Subject: Small dancing robot for our stands

Hello,

We run visitor services at fairs and museums, and we build and repair our own field equipment. We need a small wheeled humanoid robot that greets visitors and dances, on a table or a smooth indoor floor. It should look like our mascot (drawings attached): a round body in wide shoes, mittens, and a large head with one curl on its right. It needs a screen for a face, a camera and a voice, and no cable may show.

It rolls on two driven wheels at 0.3 m/s or more, turns its head at least 50 degrees each way, and has two arms of three axes each. An arm should rise level to the front and to the side and bend its elbow to a right angle. Any quarter turn should take a second at most, with 50 g in each hand.

It must stop before a table's edge, forward and in reverse. It must also stand on a surface tilted by 10 degrees, whichever way it faces, with both arms held forward. Visitors will touch it, so it has to bear a hand that leans on its head with 100 N, and it needs a button that stops all motion.

Upright, with its arms down, it must fit our transport cases, which are 600 mm high, 420 wide and 330 deep inside. One person carries it, so 6 kg at most. Our equipment runs on 12.8 V. Reckon with 25 W on average and 1.5 hours between charges. We want to change the battery without opening the figure.

We need about 50 a year and will assemble them ourselves. Cost matters moderately: this is a mid-priced product, neither a toy nor a research machine. Processes and suppliers are up to you.

Kind regards

# The design

## What the brief comes down to

Three cases size the robot: standing on a tilted table with both arms forward, stopping short of an edge, and a 100 N hand on the head. The case allows 600 × 420 × 330 mm. I make the figure 516 mm high to the curl's tip and the shoes 290 mm wide, which leaves room for a wide wheel track. Coordinates below are from the robot's middle, with y to the rear.

## The choices that shape it

| Choice | Taken | Rejected, and why |
|---|---|---|
| Support | wheels at mid-length, a fixed glide in front, a sprung ball behind | One ball in front and the axle 40 mm behind the middle, about as far back as the wheels fit: it tips at 12° instead of 15°, and the body swings when it spins. Two fixed balls: they can lift the wheels off in a hollow. A ball in place of the glide: it may let the robot roll off a tilted table. |
| Neck and shoulder drive | servo beside a hollow shaft, spur gears | Servo directly on the joint: its output carries the leaning hand, and the cables must go round it. |
| Covers | sintered nylon | Injection moulding: twenty cover shapes need tools for 50 sets a year. Thermoforming: no bosses or lips on the inside. |

## Staying upright and stopping at the edge

The wheels stand 190 mm apart at y = −3, the glide at y = −79 and the ball at y = 80. With arms forward and 50 g in each hand, I estimate the centre of mass 180 mm high and 17 mm ahead of the middle. The nearest tipping edge, from glide to wheel, is then 62 × 95/122 = 48 mm away, and atan(48/180) = 15°.

The floor plate is 2.5 mm steel and weighs about 0.75 kg. In aluminium it would weigh 0.26 kg, and the centre of mass would rise to about 197 mm.

The rear ball rides on a slide with 4 mm of travel down and 6 mm up. Its two springs are shortened from 42 to 28 mm and together give 14 × 0.5 = 7 N. That leaves over half the weight on the tyres.

Four edge sensors look out 20° below level from 22.5 mm up, so they meet the table 22.5/tan 20° = 62 mm further out. That is 72 mm ahead of the glide and 44 mm behind the rear ball. I estimate stops of up to 66 and 41 mm from 0.38 m/s, the wheels' full speed. Two more sensors look straight down outside the tyres.

## Torque at each axis

I estimate 0.11 kg for the upper arm and 0.11 kg for the forearm with its hand. Arms and head reach full speed in 0.1 s.

- **Shoulder pitch and roll:** 9.81 × (0.11 × 0.035 + 0.11 × 0.143 + 0.05 × 0.204) = 0.29 N m to hold the arm level, plus 0.1 to accelerate. The drive gives 0.5 rated, 1.5 peak.
- **Elbow:** 0.14 N m to hold, plus 0.04. A lower servo gives 0.27 rated, 0.8 peak.
- **Head:** about 0.06 N m to accelerate, against 0.5.
- **Wheels:** 5.1 kg at 1 m/s² on a 45 mm radius needs 0.12 N m each. With the arms forward the glide carries (50 × 14 + 7 × 83)/76 = 17 N, and at a friction of 0.3 its drag adds 17 × 0.3 × 0.045/2 = 0.11. The drive gives 0.5 rated. At 80 rpm, 90 mm wheels give 0.38 m/s.

## One hollow joint, used three times

Neck and shoulders share a unit. A stub shaft with a 14 mm bore runs in two 6803 bearings, 20 mm apart, in one turned housing. The servo stands 39 mm beside it, and a 24-tooth pinion drives 28 teeth on the shaft. The widest travel, 165° at the shoulder, asks 165 × 28/24 = 193° of a 300° servo.

An arm held out sideways loads the bearings with about 25 N each, and the servo's output sees none of that bending. At the neck the shaft is fixed and the housing turns with the head.

## Cables through the arm

Roll and elbow have no hollow shaft, so a flat flex, 6 × 0.2 mm, crosses them. It winds on a 13.5 mm radius drum round the servo's head and takes up to 24 mm from a loop under the servo's tail. On the drum and in the loop it bends to 10 mm at the least, and the 35 µm copper strains 0.0175/10 = 0.18 %.

## Materials and processes at fifty a year

| Pieces | Material | Process and what it asks |
|---|---|---|
| Covers, hands, inlays | PA12 | sintered, sprayed; 2.5 mm walls on the body, 2 mm on the arms |
| Caster slide, glide, sensor holders, flex guides | PA12 | sintered, left bare |
| Floor plate | galvanised steel DX51D | laser-cut |
| Deck, posts, beam, chest plate, brackets, arm plates, tray | aluminium 5052-H32, 2 mm | laser-cut, bent where needed; gear seats reamed in one jig |
| Shafts, housings, spacers, hubs, pillars | aluminium 6061-T6 | turned; shaft teeth hobbed |
| Motor brackets | aluminium 6061-T6 | milled |
| Pinions, idler bushes | acetal | turned; pinion teeth hobbed |
| Idler sleeves, guide posts | stainless steel 303 | turned |
| Cable bushes, lens ring | ABS | turned |
| Window | acrylic | laser-cut |
| Battery pad | foam | laser-cut |
| Caster springs | stainless steel 304 | coiled |
| Circuit boards | FR4 | etched and populated |

Large sintered shells shrink unequally. The base shells' screw holes are therefore slots that point to the middle, which keeps the shells centred.

The main bought parts are the servos, gearmotors, wheels, ball caster, bearings, battery, display, computer, camera, speaker, sensors and switches.

## Power and the stop button

A four-cell lithium iron phosphate pack gives 12.8 V × 4.2 Ah = 54 Wh; the show needs 25 × 1.5 = 38 Wh. The rear stop button drops a relay that cuts wheels and servos, while the logic stays on. A separate main switch cuts everything.

## Assembly and service

The chassis is built on the floor plate, and the deck with its posts goes on six pillars. Shoes, band and skirt are screwed together and lowered over the frame, then the sole is screwed on from below. Head frame and arms follow, then the torso and head covers, and the battery goes in last.

The battery drops out through the floor on two screws. Each shoulder's flex guide is glued into its shaft, so changing that flex means breaking the guide out.

## Check against the brief

- **Case:** met; 516 high, about 370 wide with arms down, about 240 deep.
- **Mass, 6 kg:** met on estimate. The budget is 4.5 kg; adding up the pieces gives about 5.1, to be weighed. That leaves 0.9 kg for the wheel brakes, which aren't in the sum.
- **Speed:** met, 0.3 m/s. The wheels could reach 0.38, but the controller limits them for the table's edge.
- **Movements:** met; head ±60°, pitch to 120°, roll to 100°, elbow to 100°. The slowest quarter turn takes 90/120 = 0.75 s, plus 0.1 s for starting and stopping. The controller stops the elbow short of the chest, so an arm held level ahead must swing out, by 30° for instance, to reach the right angle.
- **50 g in each hand:** met within rated torque, but the mittens don't grip, so the item must be tied or hung on.
- **Tilt, 10°:** to be tested. It tips only at 15° by calculation, or at 13° once the rear springs push the ball down its 4 mm, 124 mm from the tipping edge, but it may slide. Facing downhill, the tyres keep only (50 × 30 − 7 × 159)/76 = 5 N of load, while the slope pulls with 51 × sin 10° = 9 N. A front ball could roll away there, so a plain glide stands in its place. It carries 50 − 5 − 7 = 38 N, so a friction of 9/38 = 0.24 holds the robot, at the cost of some drag. Hard plastic may fall short of that on a smooth table, so the glide has a felt pad, stuck on from below. The felt must still be tried on smooth tables; if it slides, a rubber pad fits the same seat, with more drag. Facing uphill, the wheels have no brake and the motors must hold the robot: 9 × 0.045/2 = 0.2 N m each, against 0.5 rated.
- **Table edge:** to be tested. From 0.38 m/s the margins would be only 6 mm forward and 3 mm in reverse. The controller therefore limits the speed to 0.3 m/s, which cuts the stops to at most 66 × 0.3/0.38 = 52 mm and 41 × 0.3/0.38 = 32 mm and leaves 20 and 12 mm. The beam's ±5° may delay the signal by 62 − 22.5/tan 25° = 14 mm, more than is left in reverse, so the rear sensors must look further out or the robot must reverse more slowly.
- **100 N on the head:** to be tested. The beam under the neck sees about 20 MPa. Each wheel then carries about 62 N, 13 mm outside its bracket, which gives about 41 MPa where the 6 mm shaft's flat begins. The gearbox bearing is the doubtful piece: its maker must state the radial load it bears, and if that is too low, the wheel needs an outer bearing.
- **Stop button:** missed in part. It cuts every drive, but there are no brakes, so raised arms sink and the wheels may roll on a tilted table. Each wheel needs a brake that closes when power drops, at a cost in mass and money. It must grip the wheel itself, since the gearmotors' tails are only 8 mm apart, and room for it has to be found.
- **12.8 V and 1.5 hours:** met at 25 W, 54/25 = 2.2 h.
- **Hidden cables:** missed narrowly; a short strip of the flat flex shows in its groove at each elbow, and at each shoulder when the arm swings out. Black would stand out there, so the flex is made in the covers' light grey and the strip passes for part of the arm; a rigid shield would block the flex or the swing. It remains a miss until you accept it or the arm joints are redesigned.
- **Battery change, screen, camera, voice:** met; two screws free the pack from below, and there are a 4.5-inch display, a camera and a 3 W speaker.
- **Likeness:** wide shoes, mittens and the curl on its right are modelled; the figure must still be compared with your drawings.
- **50 a year:** met; no piece needs a mould.
- **Cost:** not costed; a priced parts list for 50 sets is still needed.

One more weak spot: with its arms hanging, a start at 1 m/s² can rock the robot back by up to 4° on the rear springs. Stiffer springs would stop that, but would take load off the tyres and lengthen the stop. The controller must therefore start more gently, until the glide stays down.

The model that follows doesn't yet have the wheel brakes, the gentler start, or the longer sight or lower speed in reverse. They must be in, and they, the glide, the speed limit, the head's load and the grey flex tested, before it is released. May raised arms sink after a stop, or must they hold too, at the price of brakes in both arms? And may the grey strips show, or must the arm joints be redesigned to hide them?

design.py (build123d, millimetres) builds the pieces and their assembly, and ends with product, the parts list, where each made piece names the folder of its shop programs. Its other words: bodies: what moves as one, the first standing still; joins: how the copies of a body hold; joints: a tree, each at 0 in the pose drawn; stops: copies that meet at the end of a range; couples: gears, screws, belts and cables; rolls: how it runs on the floor; springs: their two ends; cables: drawn only; order: each copy with the way it comes from, and how far; show: about six seconds of the product at work; along: threaded on before the wire is fixed; yearly: how many are made in a year; spec: the ratings, loads, sizes and flows of such a product; drives: what moves each axis; tools: tool points with their payload. Part 1 of 3:

FILE: design.py
"""Small dancing robot: two driven wheels, a turning head and two arms of three axes."""

import math
from functools import cache
from itertools import pairwise

from build123d import *


# ---------------------------------------------------------------- axes
SHOULDER_X, SHOULDER_Z = 122, 334  # where pitch and roll axes meet
UPPER_ARM, FOREARM, HAND_REACH = 73, 92, 131  # roll axis to elbow; elbow to wrist; elbow to the hand's middle
TRACK, WHEEL_D, AXLE_Y = 190, 90, -3  # the axle lies just behind the centre of mass
PITCH, ROLL = (76, 85), (10, 14)
PITCH_RANGE, ROLL_RANGE, ELBOW_RANGE, HEAD_RANGE = (-45, 120), (10, 100), (0, 100), (-60, 60)  # an arm rests 10 out, clear of the skirt

# ---------------------------------------------------------------- skin
# Rows: height, half width, reach to the front, reach to the back, y of the widest line, fullness, depth of the front's hollow.
SOLE_Z, SHOE_Z, BAND_Z, SKIRT_Z, WAIST_Z, NECK_Z, CROWN_Z = 10, 28, 82, 99, 207, 367, 500
SOLE = ((SOLE_Z, 141, 132, 110, -28, 3, 35), (19, 143, 133, 112, -28, 3, 36), (SHOE_Z, 144, 132, 113, -28, 3, 36))
SHOES = (SOLE[-1], (44, 145, 130, 113, -27, 2.9, 35), (59, 143, 124, 111, -25, 2.8, 32), (72, 138, 114, 106, -21, 2.7, 26), (BAND_Z, 131, 103, 102, -18, 2.7, 19))
BAND = ((BAND_Z, 128, 100, 99, -17, 2.7, 18), (SKIRT_Z, 122, 94, 95, -15, 2.7, 16))
SKIRT = (BAND[-1], (135, 113, 85, 88, -12, 2.7, 12), (171, 106, 80, 81, -9, 2.7, 9), (WAIST_Z, 101, 76, 76, -4, 2.8, 6))
TORSO = ((WAIST_Z + 1, 96, 67, 70, 0, 2.8, 0), (260, 95, 71, 71, 0, 2.8, 0), (314, 92.5, 72, 70, 0, 2.8, 0), (NECK_Z, 90, 70, 68, 0, 2.9, 0))
HEAD = ((NECK_Z + 2, 90, 70, 68, 0, 3, 0), (392, 89, 70, 67, 0, 3.1, 0), (415, 88, 69, 66, 0, 3.1, 0), (438, 86, 68, 63, -1, 3.1, 0), (458, 82, 66, 59, -3, 3.1, 0),
        (475, 74, 61, 52, -4, 3, 0), (488, 61, 52, 41, -5, 2.8, 0), (496, 43, 38, 27, -6, 2.5, 0), (CROWN_Z, 18, 19, 7, -6, 2.2, 0))
BACK_FULLNESS = 2.6  # the back's sections
# The horn: height, middle x and y, half axes.
HORN = ((444, -70, -9, 10, 14), (457, -73, -10, 17, 25), (471, -77, -11, 22, 29), (485, -81, -9, 22, 25), (498, -85, -6, 17, 18), (509, -83, -4, 10, 11), (516, -77, -3, 3, 4))
HORN_BLEND, NECK_BLEND, WAIST_BLEND, SHOE_BLEND = 5, 2, 3.5, 3
WALL, ARM_WALL, INLAY, PLAY = 2.5, 2, 1.2, 0.25
HEAD_FLOOR_Z = HEAD[0][0] + WALL  # the head is closed below, so no gap opens as it turns
TORSO_SEAM, HEAD_SEAM, LAP = 0, 24, 3  # where front and back meet
V_HALF, V_TIP_Z, V_FOOT_HALF = 24, 185, 27
BADGE_D, BADGE_Z = 66, 290
FACE_W, FACE_H, FACE_Z, FACE_Y, FACE_RIM = 98, 76, 423, -56, 4
WINDOW_T, WINDOW_LAP = 1.5, 2
LENS_Z, LENS_D, LENS_Y, LENS_RING_L = 475, 14, -60, 5
SONAR_D, SONAR_BOSS_D, SONAR_Y, SONAR_L = 14, 19, -82, 14
RIM_BOLTS = [(s * x, y) for s in (1, -1) for x, y in ((66, -112), (126, -24), (66, 88))]
BAND_BOLTS = [(s * 58, y) for s in (1, -1) for y in (-79, 77)]
RIM_SEAT_Z, RIM_WELL_D, BAND_LUG, BAND_PILOT, BAND_PILOT_D = 16, 6.4, 4, 1.5, 6.5
SHRINK_ROOM = 0.8  # the base shells' screw holes and sockets are slots, so much longer than wide, which point to the middle: the shells may shrink unequally and stay centred
PANEL_W, PANEL_H, PANEL_Y, PANEL_Z, PANEL_T = 86, 38, 72, 151, 2  # the switch panel at the back
SWITCH_X, JACK_X, STOP_X = -27, 0, 27
SPEAKER_Y, SPEAKER_Z, SPEAKER_HOLES = 58, 262, 42
HEAD_BOLTS = [(s * x, z) for s in (1, -1) for x, z in ((75, 381), (54, 468))]
WELL_FLOOR = 3  # under a screw's head

# ---------------------------------------------------------------- arms
ARM_T, ARM_W, ARM_EDGE = 30, 50, 7
TONGUE_W, EAR_GAP, ELBOW_CLEAR = 37, 38, 18.5
CAP_W, CAP_H, CAP_EDGE, CAP_BACK, ROOT_D, ROOT_L = 68, 42, 17, 26, 34, 2
FORK_GAP, FORK_H, FORK_DEPTH = 51, 26, 18  # the U-bracket inside the caps
CAP_BOLTS, CAP_SEAT, CAP_WELL_D, CAP_MOUTH_Y = [(-22, 17.5), (-22, -17.5)], 3, 4.7, 19
UPPER_BOLTS, FORE_BOLTS, ARM_SEAT = [(13, -45), (-13, -45)], [(14, -50), (-14, -50), (0, -74)], 3
HAND_D, HAND_W, HAND_INSET = 59, 66, 3
PALM_D, PALM_AT = 38, (-26, -107)
CUFF, WRIST, WRIST_FLANGE = (24, 38), (14, 22), (16, 32)
THUMB_D, THUMB = 13, ((-2, -19, -113), (-19, -21, -115), (-31, -29, -113))
CUFF_SEAM, SEAM_W, SEAM_DEPTH = 10, 1.2, 0.6  # the line round the forearm, above the wrist
ELBOW_SEAT = 4  # two screws hold the elbow servo's front
# A flex lead crosses each roll and elbow joint with its width along the axis. It winds on a drum round the servo's head, and draws that length from a loop as wide as the arm,
# which rolls between rails under the servo's tail. It bends to 10 mm, 50 thicknesses, at the least, and is springy enough to push its loop back
FLEX_W, FLEX_T, FLEX_LANE, FLEX_SLIT = 6, 0.2, 7, 0.6
ROLL_LANE_Y, ELBOW_LANE_Y, LANE_X, RAIL_T = -3, 5, ARM_T / 2 - ARM_WALL, 1
DRUM_R, DRUM_T, ROLL_DRUM_END, ELBOW_DRUM_END = 13.5, 1.5, 20, 50  # a drum runs from the lane's side to so many degrees past the arm's top
MOUTH_Z, PINCH_Z, PINCH_GAP, LOOP_Z = -11, -13, 0.8, -40  # where the lane begins; the rib behind the fold of the loop's fixed end; the loop's foot at its highest
ELBOW_LIP, ELBOW_PLAY = 6.5, 0.6  # the upper arm's outer wall leads the flex down to so far over the elbow

# ---------------------------------------------------------------- frame
SHEET, BEND_R, FLOOR_T, FLOOR_Z = 2, 2, 2.5, 20
BEND = SHEET + BEND_R
FLOOR_TOP = FLOOR_Z + FLOOR_T
FLOOR_OUTLINE = ((0, -88), (62, -122), (111, -106), (135, -70), (135, 14), (110, 72), (58, 101))
DECK_OUTLINE = ((0, -54), (14, -54), (20, -66), (88, -66), (113.5, -20), (113.5, 0), (68, 60))
PILLAR_D, PILLAR_L, PILLAR_THREAD = 8, 80, 9
PILLARS = [(s * x, y) for s in (1, -1) for x, y in ((82, -58), (108, AXLE_Y), (60, 50))]
DECK_Z = FLOOR_TOP + PILLAR_L
DECK_TOP = DECK_Z + SHEET
GROMMETS, GROMMET_BORE, GROMMET_HOLE = ((32, -54), (32, 48)), 14, 18  # an XT30 or VH plug passes
POST_X, POST_W, POST_FLANGE, POST_BOLT_X, POST_BOLT_Y = 77, 60, 18, 66, 12
POST_SLOTS, POST_SLOT = (-108, -176), (56, 28)
BEAM_Z = 360
CHEST_ROWS, FRONT_ROWS, BACK_ROWS, CHEST_BOLT_X = (228, 294), (228, 312), (228, 294, 338), 54
CHEST_Z = sum(CHEST_ROWS) / 2
BUS_W, BUS_T, LINK_D = 4.8, 1.6, 3  # the flat servo bus and the round head link
CLIP, CLIP_WALL = (10, 12), 1  # a cable clip's foot; its foot and hook are one wall thick
CLIP_Y, CLIP_ROWS = 20, (185, 215)  # where the arm's bus climbs its post
BEAM_W, BEAM_H, BEAM_TONGUE, NECK_CLIP_X, NECK_CLIP_Z = POST_W + 1, 13, (28, 50), 7, 320  # a tongue of the beam holds the neck's two leads
M2, M25, M3, M4 = 2.2, 2.7, 3.4, 4.5  # clearance holes
CLINCH_M3, CLINCH_M4, INSERT_M3, INSERT_L = 4.2, 5.4, 4, 6  # holes for pressed nuts and standoffs; heat-set insert
PILOT_29, PILOT_22 = 2.3, 1.7  # for tapping screws ST2.9 and ST2.2

# ---------------------------------------------------------------- chassis
MOTOR_X, MOTOR_OFFSET, MOTOR_PCD, MOTOR_SHAFT_D, MOTOR_FLAT = 76, 7, 31, 6, 2.5  # 37 mm gearmotor
MOTOR_HOLES = [(MOTOR_PCD / 2 * math.cos(math.radians(a)), MOTOR_OFFSET + MOTOR_PCD / 2 * math.sin(math.radians(a))) for a in (60, 120, 240, 300)]
BRACKET_W, BRACKET_T, BRACKET_BORE, BRACKET_SEAT, BRACKET_BOLT, BRACKET_CBORE = 40, 6, 12.2, 2.8, 14, 6
BRACKET_FOOT = WHEEL_D / 2 - FLOOR_TOP
HUB_D, HUB_L, HUB_PILOT_D, HUB_PILOT_L, HUB_PCD, HUB_SET = 25, 11, 9.9, 2.5, 19, (3, 8)
WHEEL_W, WHEEL_WEB, RIM_D = 10, 3, 82
GLIDE_Y, REAR_CASTER_Y, CASTER_HOLES, BALL_D = -79, 80, 38, 16
GLIDE_D, GLIDE_T, GLIDE_PAD_D, GLIDE_PAD_T = 20, 2, 16, 3  # the pad, half sunk in the glide, keeps the robot from sliding down a tilted table
SLIDE_T, SLIDE_BOSS, SLIDE_BOSS_D, SLIDE_DOWN, SLIDE_UP, GUIDE_X = 4, 26, 10.4, 4, 6, 34
SLIDE_Z = FLOOR_TOP + SLIDE_DOWN
GUIDE_D, GUIDE_HEAD_D, GUIDE_HEAD_T, GUIDE_THREAD = 6, 13, 2, 7
# The springs stand round the slide's bosses, and give together 7 N and 0.5 N/mm. The tyres carry over half the weight, and 22 N still in a hollow of 2.9 or with the glide 5.5 up
SPRING_WIRE, SPRING_OD, SPRING_FREE, SPRING_COILS = 0.8, 12.5, 42, 9
SPRING_L = SLIDE_BOSS - SLIDE_T + SLIDE_UP
GUIDE_L = SLIDE_DOWN + SLIDE_BOSS + SLIDE_UP
BATTERY, BATTERY_Y, PAD_T, STRAP_X, STRAP_W, STRAP_T = (138, 36, 44), -45, 3, 46, 20, 1.5
BATTERY_SOCKET, BATTERY_SOCKET_H = (28, 14), 6
TRAY_L, TRAY_W, TRAY_H = BATTERY[0] + 1 + 2 * SHEET, BATTERY[1] + 1 + 2 * SHEET, 14
TRAY_Z, TRAY_BOLT, TRAY_EAR, TRAY_STOP, HATCH_PLAY = FLOOR_Z - SHEET, (77.5, 9), 15, 13, 0.7  # the pack drops out through the floor on its tray
# Four edge sensors look out under the rim at a slant, and meet the floor 72 ahead of the glide and 44 behind the rear ball: a stop from full speed. Two look straight down outside the tyres.
SLANT_X, FRONT_SLANT_Y, REAR_SLANT_Y, SLANT, SIDE_SENSOR_X = 80, -89, 62, 20, 126
SENSOR, SENSOR_TAIL, SENSOR_BOLT, SENSOR_HOLE, SENSOR_NOSE_D, SENSOR_NOSE_L = (22, 12, 8), 16, 11, 8.5, 8.2, 6.5
SIGHT_D, SIGHT_SPREAD, SIGHT_L = SENSOR_NOSE_D + 1, 5, 45  # sole and floor plate keep out of a cone that starts round the whole nose and widens as the beam does
LEDGE_GAP = 12  # the sole's ledge is cut through under each of these cones
HOLDER_BOLTS, HOLDER_FOOT, HOLDER_Y = 24, (10, 9), -3
HOLDER_NOTCH, HOLDER_NOTCH_BACK, HOLDER_NOTCH_R = 15, 11, 2  # it runs out to the floor plate's edge

# ---------------------------------------------------------------- servos and the bearing unit of shoulders and neck
SERVO_W, SERVO_L, SERVO_H, LOW_SERVO_H, SERVO_CORNER = 20, 40, 38, 25, 4  # standard servo case; the output stands half a width from one end
SERVO_TAIL = SERVO_L - SERVO_W / 2
SERVO_HOLES = [(s * 6.5, y) for s in (1, -1) for y in (-13, -26.5)]
ELBOW_BOLTS = SERVO_HOLES[::2]
SERVO_BOSS_D, SERVO_CLIP_Y, SERVO_CLIPS = 12, -20, ((5, -20), (-5, 3))  # one clip on a pitch servo's back; the bus's and the link's on the neck servo's
PORT, PORT_OFFSET, PORT_W, PORT_T = 3, 5, 9, 4.5
SPLINE_TEETH, SPLINE_D, SPLINE_ROOT_D, SPLINE_TOP, SPLINE_L = 25, 5.9, 5.4, 5, 3  # 25T servo spline
DISC_D, DISC_PCD, DISC_TOP = 20, 14, 6.5  # servo horn
# The servo stands beside the shaft and turns it through a spur pair, which leaves the bore free for the leads. z = 0 is the outer face of the sheet that carries both.
MODULE, PRESSURE_ANGLE, BACKLASH, GEAR_TEETH, PINION_TEETH = 1.5, 20, 0.1, 28, 24
GEAR_RATIO, GEAR_CENTRES = GEAR_TEETH / PINION_TEETH, MODULE * (GEAR_TEETH + PINION_TEETH) / 2
GEAR_Z, GEAR_W, PINION_W = 2.5, 6, 6.5
PINION_Z = SHEET + GEAR_Z  # from the servo's top face
BEARING_D, BEARING_OD, BEARING_W, BEARING_LAND, BEARING_SPAN = 17, 26, 5, 19.9, 20  # two 6803
BEARING_SEAT = -SHEET - 2
BEARING_ZS = (BEARING_SEAT - BEARING_W, BEARING_SEAT - BEARING_W - BEARING_SPAN)
RING_T, RING_B, RING_GAP, GROOVE_W, SHAFT_GROOVE_D, HOUSING_GROOVE_D = 1.2, 1.75, 4, 1.3, 16.3, 26.8  # flat-wire snap rings SW 17 and SB 26
GROOVE_Z = BEARING_ZS[1] - GROOVE_W
UNIT_END = GROOVE_Z - 2.7
HOUSING_FLANGE_D, HOUSING_FLANGE_T, HOUSING_D, HOUSING_BORE, HOUSING_SPIGOT_D, HOUSING_BOLTS = 44, 5, 31, 22, 25, 26
SPACER_D, SPACER_BORE = BEARING_OD - 0.1, 23
SHAFT_D, SHAFT_BORE, SHAFT_SHOULDER_D = BEARING_D - 0.03, 14, 19.5
SHAFT_FLANGE_D, SHAFT_FACE = 28, SHOULDER_X - FORK_DEPTH - SHEET - POST_X
SHAFT_PILOT_D, SHAFT_PILOT_L, SHAFT_PCD, SHAFT_THREAD = 16, 1.5, 22, 7
BUSH_BORE, BUSH_D, BUSH_Z, BUSH_FLANGE_D, BUSH_FLANGE_T = 6, 8, DISC_TOP + SHEET, 11, 1
SLEEVE_D, SLEEVE_L, SLEEVE_HEAD_D, SLEEVE_HEAD_T = 5.85, 10.8, 8.5, 0.8  # the bush closes to 5.92 when pressed; the head keeps it in
CABLE_BUSH_BORE, CABLE_BUSH_D, CABLE_BUSH_L, CABLE_BUSH_FLANGE_D = 11, 13.9, 4, 16  # a servo's plug passes, beside a lead
FLEX_GUIDE_D, FLEX_GUIDE_L, FLEX_GUIDE_T, FLEX_GUIDE_EAR = SHAFT_BORE - 0.4, 6, 3, (10.2, 10, 1.5)  # its ear lies between two flange screws
FLEX_WAVE = ((0, -FLEX_GUIDE_L), (0, -4), (2.2, -1.8), (2.2, 0.8), (-0.5, FLEX_GUIDE_T))  # the slit that holds the flex by its creases: height, and length along the shaft
FLEX_MOUTH = 1.2  # the lip over the slit ends square, where the slit lies so deep
LEAD_IN, FLARE, PRESS, SLIP = 0.3, 0.6, 0.04, 0.04

# ---------------------------------------------------------------- head and boards
HEAD_PLATE_Z, BRACKET_Y = BEAM_Z + SHEET + SHAFT_FACE, -46
HEAD_PLATE_W, HEAD_PLATE_BACK, HEAD_PLATE_EAR, HEAD_PLATE_EAR_Y = 76, 33, 51, -14
STAY_W, STAY_H, STAY_X, STAY_HOLE, STAY_LEDGE = 46, 18, 15, 12, 3  # the bracket's rear flange, which carries the back of the head
STAY_Y, STAY_TOP = HEAD_PLATE_BACK + BEND, HEAD_PLATE_Z + STAY_H
STAY_BOLTS = [(s * STAY_X, HEAD_PLATE_Z + STAY_HOLE) for s in (1, -1)]
DISPLAY, DISPLAY_HOLES, FACE_HOLES, DISPLAY_PORT_X = (102, 80, 8), (86, 46), (120, 42), -44
COMPUTER, COMPUTER_HOLES = (70, 50), (60, 40)
CAMERA_Y, CAMERA_HOLES = -31, 28
PCB_T, STANDOFF_L, PCB_MARGIN, SOCKET_H, PLUG_H = 1.6, 8, 4, 7, 11
POWER_PCB, POWER_Y = (110, 86), -3
DRIVER_PCB, DRIVER_Y = (104, 50), 39
CONTROL_PCB = (92, 76)
POWER_PLUGS = {"battery": (-38, -35), "switch": (-4, -35), "charge": (-48, -25), "stop": (49, -28.5), "wheels": (46, 6), "logic": (-48, -12), "right arm": (-47, 8), "left arm": (-47, 27), "neck": (47, 14.5)}
DRIVER_PLUGS = {"power": (0, -17.5), "motor": (27, -14.5), "encoder": (43, 8), "front edge": (31, 12.5), "rear edge": (36, 19), "side edge": (25, 19), "trunk": (0, 17)}  # motor, encoder and edge plugs stand on both sides
CONTROL_PLUGS = {"trunk": (0, -30), "sonar": (-24, -30), "logic": (39, -18), "speaker": (-39, -18), "head": (0, 32)}

UP = (Align.CENTER, Align.CENTER, Align.MIN)
DOWN = (Align.CENTER, Align.CENTER, Align.MAX)
FAR = 700


# ================================================================ shared shapes
def grid(w, h):
    return [(x, y) for x in (w / 2, -w / 2) for y in (h / 2, -h / 2)]


def bolt_circle(d):
    return grid(d / math.sqrt(2), d / math.sqrt(2))


def board_holes(size):
    return grid(size[0] - 2 * PCB_MARGIN, size[1] - 2 * PCB_MARGIN)


def across(y):
    """The upright plane at y, with x to the right, y up and its normal to the front."""
    return Plane.XZ.offset(-y)


def outline(z, half, front, back, widest, full, hollow):
    """One level section of the body: a full oval whose front may dip between the legs."""
    points = []
    for k in range(36):
        c, s = math.cos(math.radians(90 + 10 * k)), math.sin(math.radians(90 + 10 * k))
        power, reach, dip = (full, front + widest, hollow) if s < 0 else (min(full, BACK_FULLNESS), back - widest, 0)
        r = (abs(c) ** power + abs(s) ** power) ** (-1 / power)
        points.append((half * r * c, widest + reach * r * s + dip * math.exp(-((r * c / 0.3) ** 2)), z))
    points = [Vector(p) for p in points * 2]
    ways = {k: (points[k + 1] - points[k - 1]) * (2 / 3) - (points[k + 2] - points[k - 2]) / 12 for k in (5, 13, 23, 31, 41)}
    return Wire([Edge.make_spline(points[a : b + 1], [ways[a], ways[b]], parameters=list(range(b - a + 1)), scale=False) for a, b in pairwise(ways)])


def inset(rows, wall):
    """The rows of the surface that lies one wall further in; under the crown they sink as well."""
    out = []
    for k, row in enumerate(rows):
        a, b = rows[max(k - 1, 0)], rows[min(k + 1, len(rows) - 1)]
        slopes = [(a[i] - b[i]) / (b[0] - a[0]) for i in (1, 2, 3)]
        sink = wall * slopes[1] / math.hypot(1, slopes[1]) if rows is HEAD and k else 0
        out.append((row[0] - sink, *(size - wall * math.hypot(1, s) + sink * s for size, s in zip(row[1:4], slopes)), *row[4:]))
    return out


@cache
def skin(rows, wall=0):
    return Solid.make_loft([outline(*row) for row in inset(rows, wall)])


def level(row, wall):
    """The flat face inside one row, a wall further in."""
    return Face(outline(row[0], *(size - wall for size in row[1:4]), *row[4:]))


def horn(wall=0):
    rows = HORN[1:-1] if wall else HORN
    return Solid.make_loft([Wire.make_ellipse(a - wall, b - wall, Plane((x, y, z), x_dir=(1, 0, 0), z_dir=(0, 0, 1))) for z, x, y, a, b in rows])


def before(y):
    """All that lies in front of y."""
    return Solid.make_box(FAR, FAR, FAR, Plane((-FAR / 2, y - FAR, -50)))


def above(z):
    return Solid.make_box(FAR, FAR, FAR, Plane((-FAR / 2, -FAR / 2, z)))


def tied_bosses(plane, points, d, length, middle=(0, 0), reach=25):
    """Round bosses on a plane, each with a rib that runs outward into the wall."""
    with BuildPart() as bosses:
        with BuildSketch(plane):
            for x, y in points:
                with Locations(Pos(x, y) * Rot(0, 0, math.degrees(math.atan2(y - middle[1], x - middle[0])))):
                    Circle(d / 2)
                    Rectangle(reach, WALL + 0.5, align=(Align.MIN, Align.CENTER))
        extrude(amount=length)
    return bosses.part


def pins(plane, points, d, length):
    """Round bosses or holes that start on a plane and run along its normal."""
    with BuildPart() as rounds:
        with BuildSketch(plane):
            with Locations(*points):
                Circle(d / 2)
        extrude(amount=length)
    return rounds.part


def radial_slots(z, points, width, length):
    """Upright slots from that height, each pointing to the robot's middle."""
    with BuildPart() as slots:
        with BuildSketch(Plane.XY.offset(z)):
            for x, y in points:
                with Locations((x, y)):
                    SlotCenterToCenter(SHRINK_ROOM, width, rotation=math.degrees(math.atan2(y, x)))
        extrude(amount=length)
    return slots.part


def flange(edge, angle, width, leaf):
    """A square bend up from the sheet's edge, which lies that far out in that direction, and the leaf on it (x along the edge, y up from the bend)."""
    turn = Rot(0, 0, angle + 90)
    with BuildPart() as bent:
        with BuildSketch(Plane(turn * Plane.YZ.location)):
            with Locations((-edge, BEND)):
                Circle(BEND)
                Circle(BEND_R, mode=Mode.SUBTRACT)
                Rectangle(BEND, BEND, align=Align.MAX, mode=Mode.INTERSECT)
        extrude(amount=width / 2, both=True)
        with BuildSketch(Plane(turn * Pos(0, -edge - BEND_R, BEND) * Plane.XZ.location)):
            add(leaf)
        extrude(amount=SHEET)
    return bent.part


def leaf(width, height, holes=(), d=M3):
    """A plain flange with rounded corners; height and holes are measured from the sheet's outer face."""
    with BuildSketch() as flat:
        Rectangle(width, height - BEND, align=(Align.CENTER, Align.MIN))
        fillet(flat.vertices().group_by(Axis.Y)[-1], 3)
        for x, y in holes:
            with Locations((x, y - BEND)):
                Circle(d / 2, mode=Mode.SUBTRACT)
    return flat.sketch


def mirrored(half):
    """A whole outline from the corners of its right half, the first of them on the middle line."""
    return [*half, *((-x, y) for x, y in reversed(half[1:]))]


def spline_points(play=0):
    """The corners of a 25T servo spline."""
    radii = (SPLINE_D / 2 + play, SPLINE_ROOT_D / 2 + play)
    return [(radii[k % 2] * math.cos(k * math.pi / SPLINE_TEETH), radii[k % 2] * math.sin(k * math.pi / SPLINE_TEETH)) for k in range(2 * SPLINE_TEETH)]


def teeth(count):
    """The outline of a spur gear with a tooth on +x."""
    pitch, pressure = MODULE * count / 2, math.radians(PRESSURE_ANGLE)
    base, root, tip = pitch * math.cos(pressure), pitch - 1.25 * MODULE, pitch + MODULE
    involute = lambda angle: math.tan(angle) - angle
    half = lambda r: (math.pi * MODULE - BACKLASH) / (4 * pitch) + involute(pressure) - involute(math.acos(min(1, base / r)))
    at = lambda r, angle: (r * math.cos(angle), r * math.sin(angle))
    with BuildSketch() as gear:
        with BuildLine():
            step = 2 * math.pi / count
            for middle in (k * step for k in range(count)):
                for side in (1, -1):
                    ThreePointArc(*(at(r, middle + side * half(r)) for r in (root, pitch, tip)))
                ThreePointArc(*(at(tip, middle + side * half(tip)) for side in (-1, 0, 1)))
                ThreePointArc(at(root, middle + half(root)), at(root, middle + step / 2), at(root, middle + step - half(root)))
        make_face()
    return gear.sketch


def turned(profile):
    """A round piece about z from its half section (radius, z)."""
    with BuildPart() as piece:
        with BuildSketch(Plane.XZ):
            Polygon(*profile, align=None)
        revolve(axis=Axis.Z)
    return piece.part


# ================================================================ base shells
SIGHT = Rot(0, 0, 90) * Rot(0, 90 - SLANT, 0)  # an edge sensor on its holder; it looks along its -z
HOLDERS = [Pos(s * SLANT_X, y, FLOOR_TOP) * Rot(0, 0, turn) for s in (1, -1) for y, turn in ((FRONT_SLANT_Y, 0), (REAR_SLANT_Y, 180))]
SIDE_SENSORS = [(s * SIDE_SENSOR_X, AXLE_Y) for s in (1, -1)]


@cache
def make_sole():
    with BuildPart() as sole:
        add(skin(SOLE))
        fillet(sole.faces().sort_by(Axis.Z)[0].edges(), 2)
        add(skin(SOLE, WALL) & above(SOLE_Z + WALL), mode=Mode.SUBTRACT)
        extrude(level(SOLE[0], 16), WALL, dir=(0, 0, 1), mode=Mode.SUBTRACT)  # open underside
        add(pins(Plane.XY.offset(SOLE_Z), [(0, GLIDE_Y), (0, REAR_CASTER_Y)], 26, WALL), mode=Mode.SUBTRACT)
        add(pins(Plane.XY.offset(SOLE_Z), SIDE_SENSORS, 14, WALL), mode=Mode.SUBTRACT)
        with Locations(*[holder * SIGHT * Pos(0, 0, -SENSOR_NOSE_L) for holder in HOLDERS]):  # the slanted sensors look through arches in the rim's lower edge
            Cone(SIGHT_D / 2 + SIGHT_L * math.tan(math.radians(SIGHT_SPREAD)), SIGHT_D / 2, SIGHT_L, align=DOWN, mode=Mode.SUBTRACT)
        with Locations(*[holder * Pos(0, 0, SOLE_Z - FLOOR_TOP) for holder in HOLDERS]):
            Box(LEDGE_GAP, SIGHT_L, WALL, align=(Align.CENTER, Align.MAX, Align.MIN), mode=Mode.SUBTRACT)
        add(pins(Plane.XY.offset(SOLE_Z), RIM_BOLTS, 10, FLOOR_Z - SOLE_Z))
        add(radial_slots(SOLE_Z, RIM_BOLTS, RIM_WELL_D, RIM_SEAT_Z - SOLE_Z), mode=Mode.SUBTRACT)
        add(radial_slots(SOLE_Z, RIM_BOLTS, M3, FLOOR_Z - SOLE_Z), mode=Mode.SUBTRACT)
    return sole.part


def shoe_patch(play=0):
    with BuildPart() as patch:
        with BuildSketch(Plane.XZ):
            Polygon((-V_FOOT_HALF - play, SHOE_Z - 1), (V_FOOT_HALF + play, SHOE_Z - 1), (V_HALF + 1 + play, BAND_Z + 1), (-V_HALF - 1 - play, BAND_Z + 1), align=None)
        extrude(amount=150)
    return patch.part


def skirt_patch(play=0):
    with BuildPart() as patch:
        with BuildSketch(Plane.XZ):
            with Locations((0, SKIRT_Z - 1)):
                Ellipse(V_HALF + play, V_TIP_Z - SKIRT_Z + 1 + play)
        extrude(amount=150)
    return patch.part


def sonar_notch():
    return pins(across(-60), [(0, SKIRT_Z)], SONAR_BOSS_D + 2 * PLAY, 40)


@cache
def shoes_body():
    body = skin(SHOES)
    return body.fillet(SHOE_BLEND, body.faces().sort_by(Axis.Z)[-1].edges())


@cache
def make_shoes():
    with BuildPart() as room:
        add(skin(SHOES, WALL))
        add(above(BAND_Z - WALL), mode=Mode.SUBTRACT)
        extrude(level(BAND[0], WALL + 1), WALL + 1, dir=(0, 0, -1))
        add(tied_bosses(Plane.XY.offset(SHOE_Z), RIM_BOLTS, 9, 9), mode=Mode.SUBTRACT)
        add(tied_bosses(Plane.XY.offset(BAND_Z - BAND_LUG - BAND_PILOT), BAND_BOLTS, 12, BAND_LUG + BAND_PILOT, reach=40), mode=Mode.SUBTRACT)
    with BuildPart() as shoes:
        add(shoes_body())
        add(room.part, mode=Mode.SUBTRACT)
        add(shoe_patch(PLAY) - skin(SHOES, INLAY), mode=Mode.SUBTRACT)
        add(pins(Plane.XY.offset(FLOOR_TOP), RIM_BOLTS, 9, SHOE_Z - FLOOR_TOP))
        add(pins(Plane.XY.offset(FLOOR_TOP), RIM_BOLTS, INSERT_M3, INSERT_L + 2), mode=Mode.SUBTRACT)
        add(radial_slots(BAND_Z, BAND_BOLTS, BAND_PILOT_D + 2 * PLAY, -BAND_PILOT), mode=Mode.SUBTRACT)
        add(radial_slots(BAND_Z, BAND_BOLTS, M3, -BAND_LUG - BAND_PILOT), mode=Mode.SUBTRACT)
    return shoes.part


@cache
def make_band():
    with BuildPart() as room:
        add(skin(BAND, WALL))
        add(tied_bosses(Plane.XY.offset(BAND_Z), BAND_BOLTS, 9, SKIRT_Z - BAND_Z), mode=Mode.SUBTRACT)
    with BuildPart() as band:
        add(skin(BAND))
        add(room.part, mode=Mode.SUBTRACT)
        add(pins(Plane.XY.offset(BAND_Z - BAND_PILOT), BAND_BOLTS, BAND_PILOT_D, SKIRT_Z - BAND_Z + 2 * BAND_PILOT))
        add(radial_slots(BAND_Z - BAND_PILOT, BAND_BOLTS, M3, SKIRT_Z - BAND_Z + 2 * BAND_PILOT), mode=Mode.SUBTRACT)
        with Locations(Pos(0, SONAR_Y, SKIRT_Z) * Rot(-90, 0, 0)):
            Cylinder(SONAR_BOSS_D / 2, SONAR_L, align=UP)
            Cylinder(SONAR_D / 2 + PLAY, SONAR_L, align=UP, mode=Mode.SUBTRACT)
    return band.part


@cache
def make_skirt():
    lip = (WAIST_Z, *TORSO[0][1:])
    with BuildPart() as room:
        add(skin(SKIRT, WALL))
        add(above(WAIST_Z - WALL), mode=Mode.SUBTRACT)
        add(tied_bosses(Plane.XY.offset(SKIRT_Z), BAND_BOLTS, 10, 12), mode=Mode.SUBTRACT)
        with Locations(Pos(0, PANEL_Y - PANEL_T, PANEL_Z) * Rot(-90, 0, 0)):
            Box(PANEL_W + 2 * WALL, PANEL_H + 2 * WALL, 30, align=UP, mode=Mode.SUBTRACT)
    with BuildPart() as skirt:
        add(skin(SKIRT))
        fillet(skirt.faces().sort_by(Axis.Z)[-1].edges(), WAIST_BLEND)
        add(room.part, mode=Mode.SUBTRACT)
        extrude(level(lip, WALL + 2 * PLAY), 4, dir=(0, 0, 1))  # the lip that closes the gap under the torso
        extrude(level(lip, WALL + 2 * PLAY + 2), 5, both=True, mode=Mode.SUBTRACT)
        add(skirt_patch(PLAY) - skin(SKIRT, INLAY), mode=Mode.SUBTRACT)
        add(sonar_notch(), mode=Mode.SUBTRACT)
        add(radial_slots(SKIRT_Z, BAND_BOLTS, BAND_PILOT_D + 2 * PLAY, BAND_PILOT), mode=Mode.SUBTRACT)
        add(pins(Plane.XY.offset(SKIRT_Z), BAND_BOLTS, INSERT_M3, BAND_PILOT + INSERT_L + 2), mode=Mode.SUBTRACT)
        with BuildSketch(across(PANEL_Y)):
            with Locations((0, PANEL_Z)):
                RectangleRounded(PANEL_W, PANEL_H, 5)
        extrude(amount=-30, mode=Mode.SUBTRACT)
        with BuildSketch(across(PANEL_Y)):
            with Locations((SWITCH_X, PANEL_Z)):
                Rectangle(19.2, 12.9)  # KCD1 rocker cut-out
            with Locations((STOP_X, PANEL_Z)):
                Circle(8.2)  # 16 mm push button hole
            with Locations((JACK_X, PANEL_Z)):
                Circle(4.2)  # M8 barrel jack
        extrude(amount=PANEL_T, mode=Mode.SUBTRACT)
    return skirt.part


@cache
def make_skirt_inlay():
    with BuildPart() as inlay:
        add(skin(SKIRT) & skirt_patch())
        add(skin(SKIRT, INLAY), mode=Mode.SUBTRACT)
        add(sonar_notch(), mode=Mode.SUBTRACT)
    return inlay.part


@cache
def make_shoe_inlay():
    with BuildPart() as inlay:
        add(shoes_body() & shoe_patch())
        add(skin(SHOES, INLAY), mode=Mode.SUBTRACT)
    return inlay.part


# ================================================================ torso and head shells
def torso_body():
    body = skin(TORSO)
    return body.fillet(NECK_BLEND, body.faces().sort_by(Axis.Z)[-1].edges())


def torso_within(wall):
    return skin(TORSO, wall) - above(NECK_Z - wall)


def shaft_ways():
    """The holes for the three stub shafts."""
    d = SHAFT_FLANGE_D + 2
    return [pins(Plane.YZ.offset(-FAR / 2), [(0, SHOULDER_Z)], d, FAR), pins(Plane.XY.offset(NECK_Z - 2 * WALL), [(0, 0)], d, 3 * WALL)]


def badge_patch(play=0):
    return pins(across(-50), [(0, BADGE_Z)], BADGE_D + 2 * play, 30)


@cache
def make_torso_front():
    seat, bolts = across(-POST_W / 2 - SHEET), [(s * CHEST_BOLT_X, z) for s in (1, -1) for z in FRONT_ROWS]
    with BuildPart() as room:
        add(torso_within(WALL))
        add(pins(seat, bolts, 8, 45), mode=Mode.SUBTRACT)
    with BuildPart() as shell:
        add(torso_body() & before(TORSO_SEAM))
        add(torso_within(WALL / 2 + 0.1) & before(TORSO_SEAM + LAP))
        add(room.part, mode=Mode.SUBTRACT)
        add(shaft_ways(), mode=Mode.SUBTRACT)
        add(pins(seat, bolts, PILOT_29, 10), mode=Mode.SUBTRACT)
        add(badge_patch(PLAY) - skin(TORSO, INLAY / 2), mode=Mode.SUBTRACT)
    return shell.part


@cache
def make_torso_back():
    bolts = [(s * POST_BOLT_X, z) for s in (1, -1) for z in BACK_ROWS]
    speaker = [(x, SPEAKER_Z + z) for x, z in grid(SPEAKER_HOLES, SPEAKER_HOLES)]
    with BuildPart() as room:
        add(torso_within(WALL))
        add(pins(across(POST_W / 2), bolts, 10.5, -45), mode=Mode.SUBTRACT)
        with BuildSketch(across(SPEAKER_Y)):
            with Locations((0, SPEAKER_Z)):
                Circle(24.5)
                Circle(22.5, mode=Mode.SUBTRACT)
            with Locations(*speaker):
                Circle(3.5)
        extrude(amount=-20, mode=Mode.SUBTRACT)
    with BuildPart() as shell:
        add(torso_body() - before(TORSO_SEAM))
        add(torso_within(WALL / 2 - 0.1) & before(TORSO_SEAM + LAP + PLAY), mode=Mode.SUBTRACT)
        add(room.part, mode=Mode.SUBTRACT)
        add(shaft_ways(), mode=Mode.SUBTRACT)
        add(pins(across(POST_W / 2), bolts, M3, -WELL_FLOOR), mode=Mode.SUBTRACT)
        add(pins(across(POST_W / 2 + WELL_FLOOR), bolts, 6.5, -45), mode=Mode.SUBTRACT)
        add(pins(across(SPEAKER_Y), speaker, PILOT_29, -9), mode=Mode.SUBTRACT)
        with BuildSketch(across(SPEAKER_Y)):  # speaker grille
            for k in range(-3, 4):
                with Locations((0, SPEAKER_Z + 5.5 * k)):
                    SlotOverall(2 * math.sqrt(20**2 - (5.5 * k) ** 2), 2.5)
        extrude(amount=-20, mode=Mode.SUBTRACT)
    return shell.part


@cache
def make_badge():
    with BuildPart() as badge:
        add(skin(TORSO, -INLAY / 2) & badge_patch())
        add(skin(TORSO, INLAY / 2), mode=Mode.SUBTRACT)
    return badge.part


@cache
def head_body():
    body = skin(HEAD)
    return body.fillet(NECK_BLEND, body.faces().sort_by(Axis.Z)[0].edges())


def head_within(wall, more=0):
    """The room over the head's floor."""
    return skin(HEAD, wall) & above(HEAD_FLOOR_Z + more)


@cache
def make_head_front():
    face = [(x, FACE_Z + z) for x, z in grid(*FACE_HOLES)]
    camera = [(s * CAMERA_HOLES / 2, LENS_Z + CAMERA_HOLES / 2) for s in (1, -1)]
    with BuildPart() as room:
        add(head_within(WALL))
        add(horn(WALL + 0.5))
        with Locations(Pos(0, BRACKET_Y - DISPLAY[2] - PLAY, FACE_Z) * Rot(90, 0, 0)):
            Box(FACE_W + 2 * WALL, FACE_H + 2 * WALL, 25, align=UP, mode=Mode.SUBTRACT)
        add(pins(across(BRACKET_Y), face, 7, 25), mode=Mode.SUBTRACT)
        add(pins(across(CAMERA_Y), camera, 5.5, 25), mode=Mode.SUBTRACT)
        add(pins(across(LENS_Y + LENS_RING_L + 5), [(0, LENS_Z)], LENS_D + 4, 20), mode=Mode.SUBTRACT)
        add(tied_bosses(across(HEAD_SEAM + LAP), HEAD_BOLTS, 7, 13, middle=(0, FACE_Z)), mode=Mode.SUBTRACT)
    with BuildPart() as shell:
        add(head_body())
        add(horn())
        fillet(shell.edges(Select.NEW), HORN_BLEND)
        add(before(HEAD_SEAM), mode=Mode.INTERSECT)
        add(head_within(WALL / 2 + 0.1, PLAY) & before(HEAD_SEAM + LAP))
        add(room.part, mode=Mode.SUBTRACT)
        with BuildSketch(Plane.XY.offset(HEAD_FLOOR_Z)):  # the floor slides on round the neck's shaft
            SlotCenterPoint((0, HEAD_SEAM), (0, 0), SHAFT_FLANGE_D + 2)
        extrude(amount=-WALL, mode=Mode.SUBTRACT)
        with BuildSketch(across(FACE_Y)):
            with Locations((0, FACE_Z)):
                RectangleRounded(FACE_W, FACE_H, 2)
        extrude(amount=25, mode=Mode.SUBTRACT)
        with Locations((0, FACE_Y, FACE_Z)):
            Box(FACE_W - 2 * FACE_RIM, 10, FACE_H - 2 * FACE_RIM, mode=Mode.SUBTRACT)
        add(pins(across(LENS_Y + LENS_RING_L), [(0, LENS_Z)], LENS_D + 2 * PLAY, 15), mode=Mode.SUBTRACT)
        add(pins(across(LENS_Y + LENS_RING_L), [(0, LENS_Z)], 12 + 2 * PLAY, -6), mode=Mode.SUBTRACT)  # M12 lens barrel
        add(pins(across(BRACKET_Y), face, PILOT_29, 8.5), mode=Mode.SUBTRACT)
        add(pins(across(CAMERA_Y), camera, PILOT_22, 6.5), mode=Mode.SUBTRACT)
        add(pins(across(HEAD_SEAM + LAP), HEAD_BOLTS, PILOT_29, 9), mode=Mode.SUBTRACT)
    return shell.part


@cache
def make_head_back():
    with BuildPart() as room:
        add(head_within(WALL))
        add(pins(across(HEAD_SEAM), HEAD_BOLTS, 10, -45), mode=Mode.SUBTRACT)
        add(pins(across(STAY_Y), STAY_BOLTS, 10, -45), mode=Mode.SUBTRACT)
        with BuildSketch(*[Plane.YZ.offset(x) for x, _ in STAY_BOLTS]):  # webs tie these wells to the floor; their ledges ride up on the bracket's rear flange
            nose, top = HEAD_PLATE_BACK, STAY_TOP + STAY_LEDGE
            Polygon((STAY_Y, NECK_Z), (STAY_Y + 45, NECK_Z), (STAY_Y + 45, top), (nose, top), (nose, top - STAY_LEDGE / 2), (STAY_Y - SHEET, STAY_TOP), (STAY_Y, STAY_TOP), align=None)
        extrude(amount=STAY_LEDGE / 2, both=True, mode=Mode.SUBTRACT)
    with BuildPart() as shell:
        add(head_body() - before(HEAD_SEAM))
        add(head_within(WALL / 2 - 0.1) & before(HEAD_SEAM + LAP), mode=Mode.SUBTRACT)
        add(room.part, mode=Mode.SUBTRACT)
        add(pins(across(HEAD_SEAM), HEAD_BOLTS, M3, -LAP - WELL_FLOOR), mode=Mode.SUBTRACT)
        add(pins(across(HEAD_SEAM + LAP + WELL_FLOOR), HEAD_BOLTS, 6.2, -45), mode=Mode.SUBTRACT)
        add(pins(across(STAY_Y), STAY_BOLTS, M3, -WELL_FLOOR), mode=Mode.SUBTRACT)
        add(pins(across(STAY_Y + WELL_FLOOR), STAY_BOLTS, 6.2, -45), mode=Mode.SUBTRACT)
        with BuildSketch(across(45)):  # vents for the computer
            with Locations((0, FACE_Z)):
                with GridLocations(0, 6, 1, 5):
                    SlotOverall(44, 2.5)
        extrude(amount=-30, mode=Mode.SUBTRACT)
    return shell.part


WINDOW_W, WINDOW_H = (size - 2 * FACE_RIM + 2 * WINDOW_LAP - 2 * PLAY for size in (FACE_W, FACE_H))


@cache
def make_face_surround():
    with BuildPart() as frame:
        with BuildSketch():
            RectangleRounded(FACE_W - 2 * PLAY, FACE_H - 2 * PLAY, 2)
            RectangleRounded(FACE_W - 2 * FACE_RIM, FACE_H - 2 * FACE_RIM, 1.5, mode=Mode.SUBTRACT)
        extrude(amount=WINDOW_T + 2)
        chamfer(frame.faces().sort_by(Axis.Z)[-1].inner_wires()[0].edges(), 1)
        Box(WINDOW_W + 2 * PLAY, WINDOW_H + 2 * PLAY, WINDOW_T, align=UP, mode=Mode.SUBTRACT)
    return frame.part


@cache
def make_window():
    with BuildPart() as pane:
        with BuildSketch():
            RectangleRounded(WINDOW_W, WINDOW_H, 1.5)
        extrude(amount=WINDOW_T)
    return pane.part


LENS_RING = ((4, 0), (LENS_D / 2, 0), (LENS_D / 2, LENS_RING_L - 0.5), (LENS_D / 2 - 0.5, LENS_RING_L), (5.5, LENS_RING_L), (4, 2))


@cache
def make_lens_ring():
    return turned(LENS_RING)


# ================================================================ arm shells: the left arm hanging, with the body toward -x
def shoulder_cap(side):
    """The front (-1) or rear (1) half of the cover over the U-bracket."""
    with BuildPart() as cap:
        with BuildSketch(Plane.YZ) as section:
            RectangleRounded(CAP_W, CAP_H, CAP_EDGE)
        extrude(amount=-CAP_BACK)
        fillet(cap.faces().sort_by(Axis.X)[0].edges(), 2.5)
        revolve(section.sketch.split(Plane.XY), Axis.Y, 180)
        add(pins(Plane.YZ.offset(-CAP_BACK), [(0, 0)], ROOT_D, -ROOT_L))
        with Locations((-FORK_DEPTH, 0, 0)):
            Box(60, FORK_GAP, 60, align=(Align.MIN, Align.CENTER, Align.CENTER), mode=Mode.SUBTRACT)
        with BuildSketch(Plane.XZ):
            Circle(FORK_H / 2 + PLAY)
            Rectangle(FORK_DEPTH + SHEET, FORK_H + 2 * PLAY, align=(Align.MAX, Align.CENTER))
        extrude(amount=FORK_GAP / 2 + SHEET, both=True, mode=Mode.SUBTRACT)
        with Locations(Rot(90, 0, 0)):
            Cylinder(9.5, FORK_GAP + 2 * SHEET + 6.5, mode=Mode.SUBTRACT)  # room for the screws' heads
            Cylinder(4, SERVO_H + 2 * SLEEVE_L + 4.5, mode=Mode.SUBTRACT)
        add(pins(Plane.YZ, [(0, 0)], SHAFT_FLANGE_D + 2 * PLAY, -CAP_BACK - ROOT_L), mode=Mode.SUBTRACT)
        split(bisect_by=Plane.XZ, keep=Keep.TOP if side < 0 else Keep.BOTTOM)
    return cap.part


@cache
def make_front_cap():
    with BuildPart() as cap:
        add(shoulder_cap(-1))
        add(pins(across(0), CAP_BOLTS, PILOT_22, 8.5), mode=Mode.SUBTRACT)
    return cap.part


@cache
def make_rear_cap():
    with BuildPart() as cap:
        add(shoulder_cap(1))
        add(pins(across(0), CAP_BOLTS, 2.5, -CAP_SEAT), mode=Mode.SUBTRACT)
        add(pins(across(CAP_SEAT), CAP_BOLTS, CAP_WELL_D, -CAP_W / 2), mode=Mode.SUBTRACT)
        for x, z in CAP_BOLTS:  # each well opens outward before its wall runs thin in the cap's round edge
            with BuildSketch(Plane.XY.offset(z)):
                SlotCenterPoint((x, CAP_W / 2), (x, CAP_MOUTH_Y + CAP_WELL_D / 2), CAP_WELL_D)
            extrude(amount=math.copysign(CAP_WELL_D, z), mode=Mode.SUBTRACT)
    return cap.part


def slab(bottom, inner_corner, wall=0):
    """A length of arm that is round about the axis at its top; inner_corner is the radius of its bottom corner toward the body."""
    with BuildPart() as bar:
        with BuildSketch(Plane.XZ) as side:
            Rectangle(ARM_T - 2 * wall, -bottom - wall, align=(Align.CENTER, Align.MAX))
            for end, radius in ((0, inner_corner), (-1, ARM_EDGE + 1)):
                fillet(side.vertices().filter_by_position(Axis.Y, bottom, bottom + wall + 0.1).sort_by(Axis.X)[end], radius - wall)
            Circle(ARM_T / 2 - wall)
        extrude(amount=ARM_W / 2 - wall, both=True)
        fillet(bar.faces().filter_by(Axis.Y).edges(), ARM_EDGE - wall)
    return bar.part


def servo_ribs(height, held, rows):
    """Ribs that close round a servo of that height, and round what is screwed to it out to the width held."""
    with BuildPart() as ribs:
        with Locations(*[(0, 0, z) for z in rows]):
            Box(ARM_T, ARM_W, ARM_WALL)
            Box(SERVO_W, held + PLAY, ARM_WALL, mode=Mode.SUBTRACT)
        for z, align in ((SERVO_W / 2 + 0.1, UP), (-SERVO_TAIL - 0.1, DOWN)):
            with Locations(*[(0, s * (height / 2 - 1.5), z) for s in (1, -1)]):
                Box(ARM_T, ARM_WALL, 5, align=align)
    return ribs.part


def flex_feed(angle):
    """The length of flex that a joint winds on its drum in so many degrees."""
    return (DRUM_R + FLEX_T / 2) * math.radians(angle)


def drum_sector(side, y, end, low, high, width):
    """A part of a ring round a joint's axis, from that side of the arm to so many degrees past its top."""
    with BuildPart() as sector:
        with BuildSketch(Plane(Rot(0, -end if side > 0 else -90, 0) * Plane.YZ.location)):
            with Locations((y, low)):
                Rectangle(width, high - low, align=(Align.CENTER, Align.MIN))
        revolve(axis=Axis.Y, revolution_arc=90 + end)
    return sector.part


def flex_lane(ribs, side, y, end, turn):
    """The ribs with the flex's lane through them: the drum, rails for both legs of the loop, and the rib that holds the fold of its fixed leg. The other leg slides on that side."""
    width, foot = FLEX_LANE + 2 * RAIL_T, LOOP_Z - flex_feed(turn) / 2 + LANE_X - 4
    with BuildPart() as lane:
        add(drum_sector(side, y, end + 10, DRUM_R - DRUM_T, DRUM_R, FLEX_LANE + 2 * ARM_WALL))
        with BuildSketch(across(y)):
            RectangleRounded(SERVO_W + PLAY, SERVO_W + PLAY, SERVO_CORNER + PLAY / 2)
        extrude(amount=ARM_W, both=True, mode=Mode.SUBTRACT)
        add(ribs)
        with Locations((0, y, MOUTH_Z)):
            Box(ARM_T, width, MOUTH_Z - foot, align=DOWN)
            Box(SERVO_W + 2 * PLAY, width, MOUTH_Z - foot, align=DOWN, mode=Mode.SUBTRACT)
            Box(ARM_T, FLEX_LANE, MOUTH_Z - foot, align=DOWN, mode=Mode.SUBTRACT)
        with Locations((-side * (SERVO_W / 2 + PINCH_GAP + ARM_WALL), y, PINCH_Z)):
            Box(2 * ARM_WALL, width, ARM_WALL)
    return lane.part


def flex_groove(side, y, end):
    """The groove down to a drum, and after it the mouth of the lane, through which the flex's plug passes."""
    inner, outer, lip = SERVO_W / 2, ARM_T / 2 + 1, -PORT_T - 2.5
    with BuildPart() as groove:
        add(drum_sector(side, y, end, DRUM_R, outer, FLEX_LANE))
        with BuildSketch(across(y)):
            Polygon(*[(side * x, z) for x, z in ((inner, 0), (outer, 0), (outer, lip), (LANE_X + 0.8, lip), (LANE_X, MOUTH_Z), (inner, MOUTH_Z))][::-side], align=None)
        extrude(amount=PORT_W / 2 + 0.5, both=True)
    return groove.part


def arm_half(whole, bolts, outer):
    """One side of an arm's cover. The inner side's bosses take the screws and enter sockets in the outer side's."""
    with BuildPart() as half:
        add(whole)
        split(bisect_by=Plane.YZ, keep=Keep.TOP if outer else Keep.BOTTOM)
        if outer:
            add(pins(Plane.YZ, bolts, 5.5 + 2 * PLAY, 1), mode=Mode.SUBTRACT)
            add(pins(Plane.YZ, bolts, 2.5, ARM_SEAT), mode=Mode.SUBTRACT)
            add(pins(Plane.YZ.offset(ARM_SEAT), bolts, 4.7, ARM_T), mode=Mode.SUBTRACT)
        else:
            add(pins(Plane.YZ, bolts, 5.5, 1))
            add(pins(Plane.YZ.offset(1), bolts, PILOT_22, -10), mode=Mode.SUBTRACT)
    return half.part


UPPER_END = ELBOW_CLEAR - UPPER_ARM

@cache
def upper_arm_cover():
    ribs = servo_ribs(SERVO_H, SERVO_H + 2 * SHEET, [-20])
    with BuildPart() as room:
        add(slab(-UPPER_ARM - ARM_T / 2, ARM_T / 2, ARM_WALL))
        add(flex_lane(ribs, -1, ROLL_LANE_Y, ROLL_DRUM_END, ROLL_RANGE[1] - ROLL_RANGE[0]), mode=Mode.SUBTRACT)
        with Locations((0, 0, UPPER_END)):  # the wall that closes it over the elbow
            Box(ARM_T, EAR_GAP - 2 * PLAY, ARM_WALL, align=UP, mode=Mode.SUBTRACT)
        with Locations((0, ELBOW_LANE_Y, UPPER_END)):  # the elbow's flex is held by its creases, between a shelf and the inner half's tongue
            Box(LANE_X, FLEX_LANE, ARM_WALL, align=(Align.MIN, Align.CENTER, Align.MIN))
            with Locations((FLEX_SLIT, 0, ARM_WALL + FLEX_SLIT)):
                Box(LANE_X, FLEX_LANE, ARM_WALL, align=(Align.MIN, Align.CENTER, Align.MIN), mode=Mode.SUBTRACT)
        add(pins(Plane.YZ.offset(-ARM_T / 2), UPPER_BOLTS, 8, ARM_T), mode=Mode.SUBTRACT)
    with BuildPart() as cover:
        add(slab(-UPPER_ARM - ARM_T / 2, ARM_T / 2))
        add(room.part, mode=Mode.SUBTRACT)
        with BuildSketch(Plane.XZ):  # the room for the forearm's tongue
            with Locations((LANE_X, UPPER_END), (ARM_T, ELBOW_LIP - UPPER_ARM)):
                Rectangle(2 * ARM_T, 2 * ARM_T, align=Align.MAX)
            with Locations((0, -UPPER_ARM)):
                Circle(ARM_T / 2 + ELBOW_PLAY)
        extrude(amount=EAR_GAP / 2, both=True, mode=Mode.SUBTRACT)
        add(pins(across(-SERVO_H / 2), [(0, 0)], DISC_D + 1, 10), mode=Mode.SUBTRACT)
        add(pins(across(SERVO_H / 2), [(0, 0)], BUSH_BORE + 1, -10), mode=Mode.SUBTRACT)
        add(pins(across(ARM_W), [(0, -UPPER_ARM)], 6.5, 2 * ARM_W), mode=Mode.SUBTRACT)
        add(pins(across(LOW_SERVO_H / 2), [(0, -UPPER_ARM)], SLEEVE_HEAD_D + 1, -SLEEVE_L - 0.4), mode=Mode.SUBTRACT)
        add(flex_groove(-1, ROLL_LANE_Y, ROLL_DRUM_END), mode=Mode.SUBTRACT)
    return cover.part


@cache
def make_upper_arm_inner():
    with BuildPart() as half:
        add(arm_half(upper_arm_cover(), UPPER_BOLTS, False))
        with Locations((0, ELBOW_LANE_Y, UPPER_END)):
            Box(LANE_X - FLEX_SLIT, FLEX_LANE - 2 * PLAY, ARM_WALL, align=(Align.MIN, Align.CENTER, Align.MIN))
    return half.part


@cache
def make_upper_arm_outer():
    return arm_half(upper_arm_cover(), UPPER_BOLTS, True)


def ear_ways(more):
    """What the upper arm's ears sweep beside the forearm's tongue."""
    with BuildPart() as ways:
        for side in (1, -1):
            with BuildSketch(across(side * (TONGUE_W / 2 - more))):
                with Locations((0, -ARM_T / 2 - 0.6 - more)):
                    Rectangle(2 * ARM_T, 2 * ARM_T, align=(Align.CENTER, Align.MIN))
                Rectangle(ARM_T + 1.2 + 2 * more, ARM_T, rotation=ELBOW_RANGE[1], align=(Align.CENTER, Align.MIN))
            extrude(amount=-side * ARM_W / 2)
    return ways.part


@cache
def forearm_cover():
    ribs = servo_ribs(LOW_SERVO_H, LOW_SERVO_H, [PINCH_Z, -26])
    with BuildPart() as room:
        add(slab(-FOREARM, ARM_EDGE + 1, ARM_WALL))
        add(ear_ways(ARM_WALL), mode=Mode.SUBTRACT)
        add(flex_lane(ribs, 1, ELBOW_LANE_Y, ELBOW_DRUM_END, ELBOW_RANGE[1] - ELBOW_RANGE[0]), mode=Mode.SUBTRACT)
        add(pins(Plane.YZ.offset(-ARM_T / 2), FORE_BOLTS, 8, ARM_T), mode=Mode.SUBTRACT)
        add(pins(across(-LOW_SERVO_H / 2), ELBOW_BOLTS, 7, ARM_W / 2), mode=Mode.SUBTRACT)
    with BuildPart() as cover:
        add(slab(-FOREARM, ARM_EDGE + 1))
        add(ear_ways(0), mode=Mode.SUBTRACT)
        add(room.part, mode=Mode.SUBTRACT)
        add(pins(across(-LOW_SERVO_H / 2 - 1), [(0, 0)], DISC_D + 1, 10), mode=Mode.SUBTRACT)
        add(pins(across(LOW_SERVO_H / 2 + 1), [(0, 0)], BUSH_BORE + 1, -10), mode=Mode.SUBTRACT)
        add(pins(across(-LOW_SERVO_H / 2), ELBOW_BOLTS, 2.5, ELBOW_SEAT), mode=Mode.SUBTRACT)
        add(pins(across(-LOW_SERVO_H / 2 - ELBOW_SEAT), ELBOW_BOLTS, 4.5, ARM_WALL), mode=Mode.SUBTRACT)
        add(flex_groove(1, ELBOW_LANE_Y, ELBOW_DRUM_END), mode=Mode.SUBTRACT)
        with BuildSketch(Plane.XY.offset(CUFF_SEAM - FOREARM)):
            Rectangle(ARM_T + 2, ARM_W + 2)
            RectangleRounded(ARM_T - 2 * SEAM_DEPTH, ARM_W - 2 * SEAM_DEPTH, ARM_EDGE - SEAM_DEPTH, mode=Mode.SUBTRACT)
        extrude(amount=SEAM_W, mode=Mode.SUBTRACT)
        with BuildSketch(Plane.XY.offset(-FOREARM)):
            RectangleRounded(WRIST[0] + PLAY, WRIST[1] + PLAY, 4)
        extrude(amount=2 * ARM_WALL, mode=Mode.SUBTRACT)
    return cover.part


@cache
def make_forearm_inner():
    return arm_half(forearm_cover(), FORE_BOLTS, False)


@cache
def make_forearm_outer():
    return arm_half(forearm_cover(), FORE_BOLTS, True)


def mitten(wall):
    """The ball of the hand with the hollow of its palm."""
    with BuildPart() as ball:
        with BuildSketch(Plane.XY.offset(-HAND_REACH).shift_origin((-HAND_INSET, 0, -HAND_REACH))):
            Ellipse(HAND_D / 2 - wall, HAND_W / 2 - wall)
            split(bisect_by=Plane.YZ)
        revolve(axis=Axis((-HAND_INSET, 0, -HAND_REACH), (0, 1, 0)))
        add(pins(across(HAND_W), [PALM_AT], PALM_D + 2 * wall, 2 * HAND_W), mode=Mode.SUBTRACT)
        if not wall:
            fillet(ball.faces().filter_by(GeomType.CYLINDER).edges(), 3)
    return ball.part


@cache
def make_left_hand():
    with BuildPart() as hand:
        add(mitten(0))
        with BuildSketch(Plane.XY.offset(-FOREARM)):
            Ellipse(CUFF[0] / 2, CUFF[1] / 2)
        with BuildSketch(Plane.XY.offset(-FOREARM - 8)):
            with Locations((1, 0)):
                Ellipse(CUFF[0] / 2 - 1, CUFF[1] / 2 - 1)
        with BuildSketch(Plane.XY.offset(-FOREARM - 24)):
            with Locations((5, 0)):
                Ellipse(CUFF[0] / 2 + 1, CUFF[1] / 2 + 1)
        loft()
        with BuildLine() as bone:
            ThreePointArc(*THUMB)
        with BuildSketch(Plane(bone.line @ 0, z_dir=bone.line % 0)):
            Circle(THUMB_D / 2)
        sweep(path=bone.line)
        with Locations(THUMB[-1]):
            Sphere(THUMB_D / 2 + 0.3)
        for size, z, length in ((WRIST, -FOREARM, ARM_WALL + 0.1), (WRIST_FLANGE, -FOREARM + ARM_WALL + 0.1, 2.5)):  # trapped in the forearm
            with BuildSketch(Plane.XY.offset(z)):
                RectangleRounded(*size, 4)
            extrude(amount=length)
        add(mitten(ARM_WALL), mode=Mode.SUBTRACT)
        add(pins(Plane.XY.offset(-FOREARM + 6), [(1, 0)], 8, -26), mode=Mode.SUBTRACT)  # lets the powder out
    return hand.part


@cache
def make_right_hand():
    with BuildPart() as hand:
        add(mirror(make_left_hand(), Plane.XZ, mode=Mode.PRIVATE))
    return hand.part


# ================================================================ sheet metal
CASTER_CUT = (51, 31)
WHEEL_CUT = (14, 84)
FLOOR_SCREWS = (PILLARS, [(s * (MOTOR_X + BRACKET_T / 2), AXLE_Y + t * BRACKET_BOLT) for s in (1, -1) for t in (1, -1)],
                [(s * GUIDE_X, REAR_CASTER_Y) for s in (1, -1)], [(x, y + SENSOR_BOLT) for x, y in SIDE_SENSORS],
                [tuple((holder * Pos(s * HOLDER_BOLTS / 2, HOLDER_Y)).position)[:2] for holder in HOLDERS for s in (1, -1)])
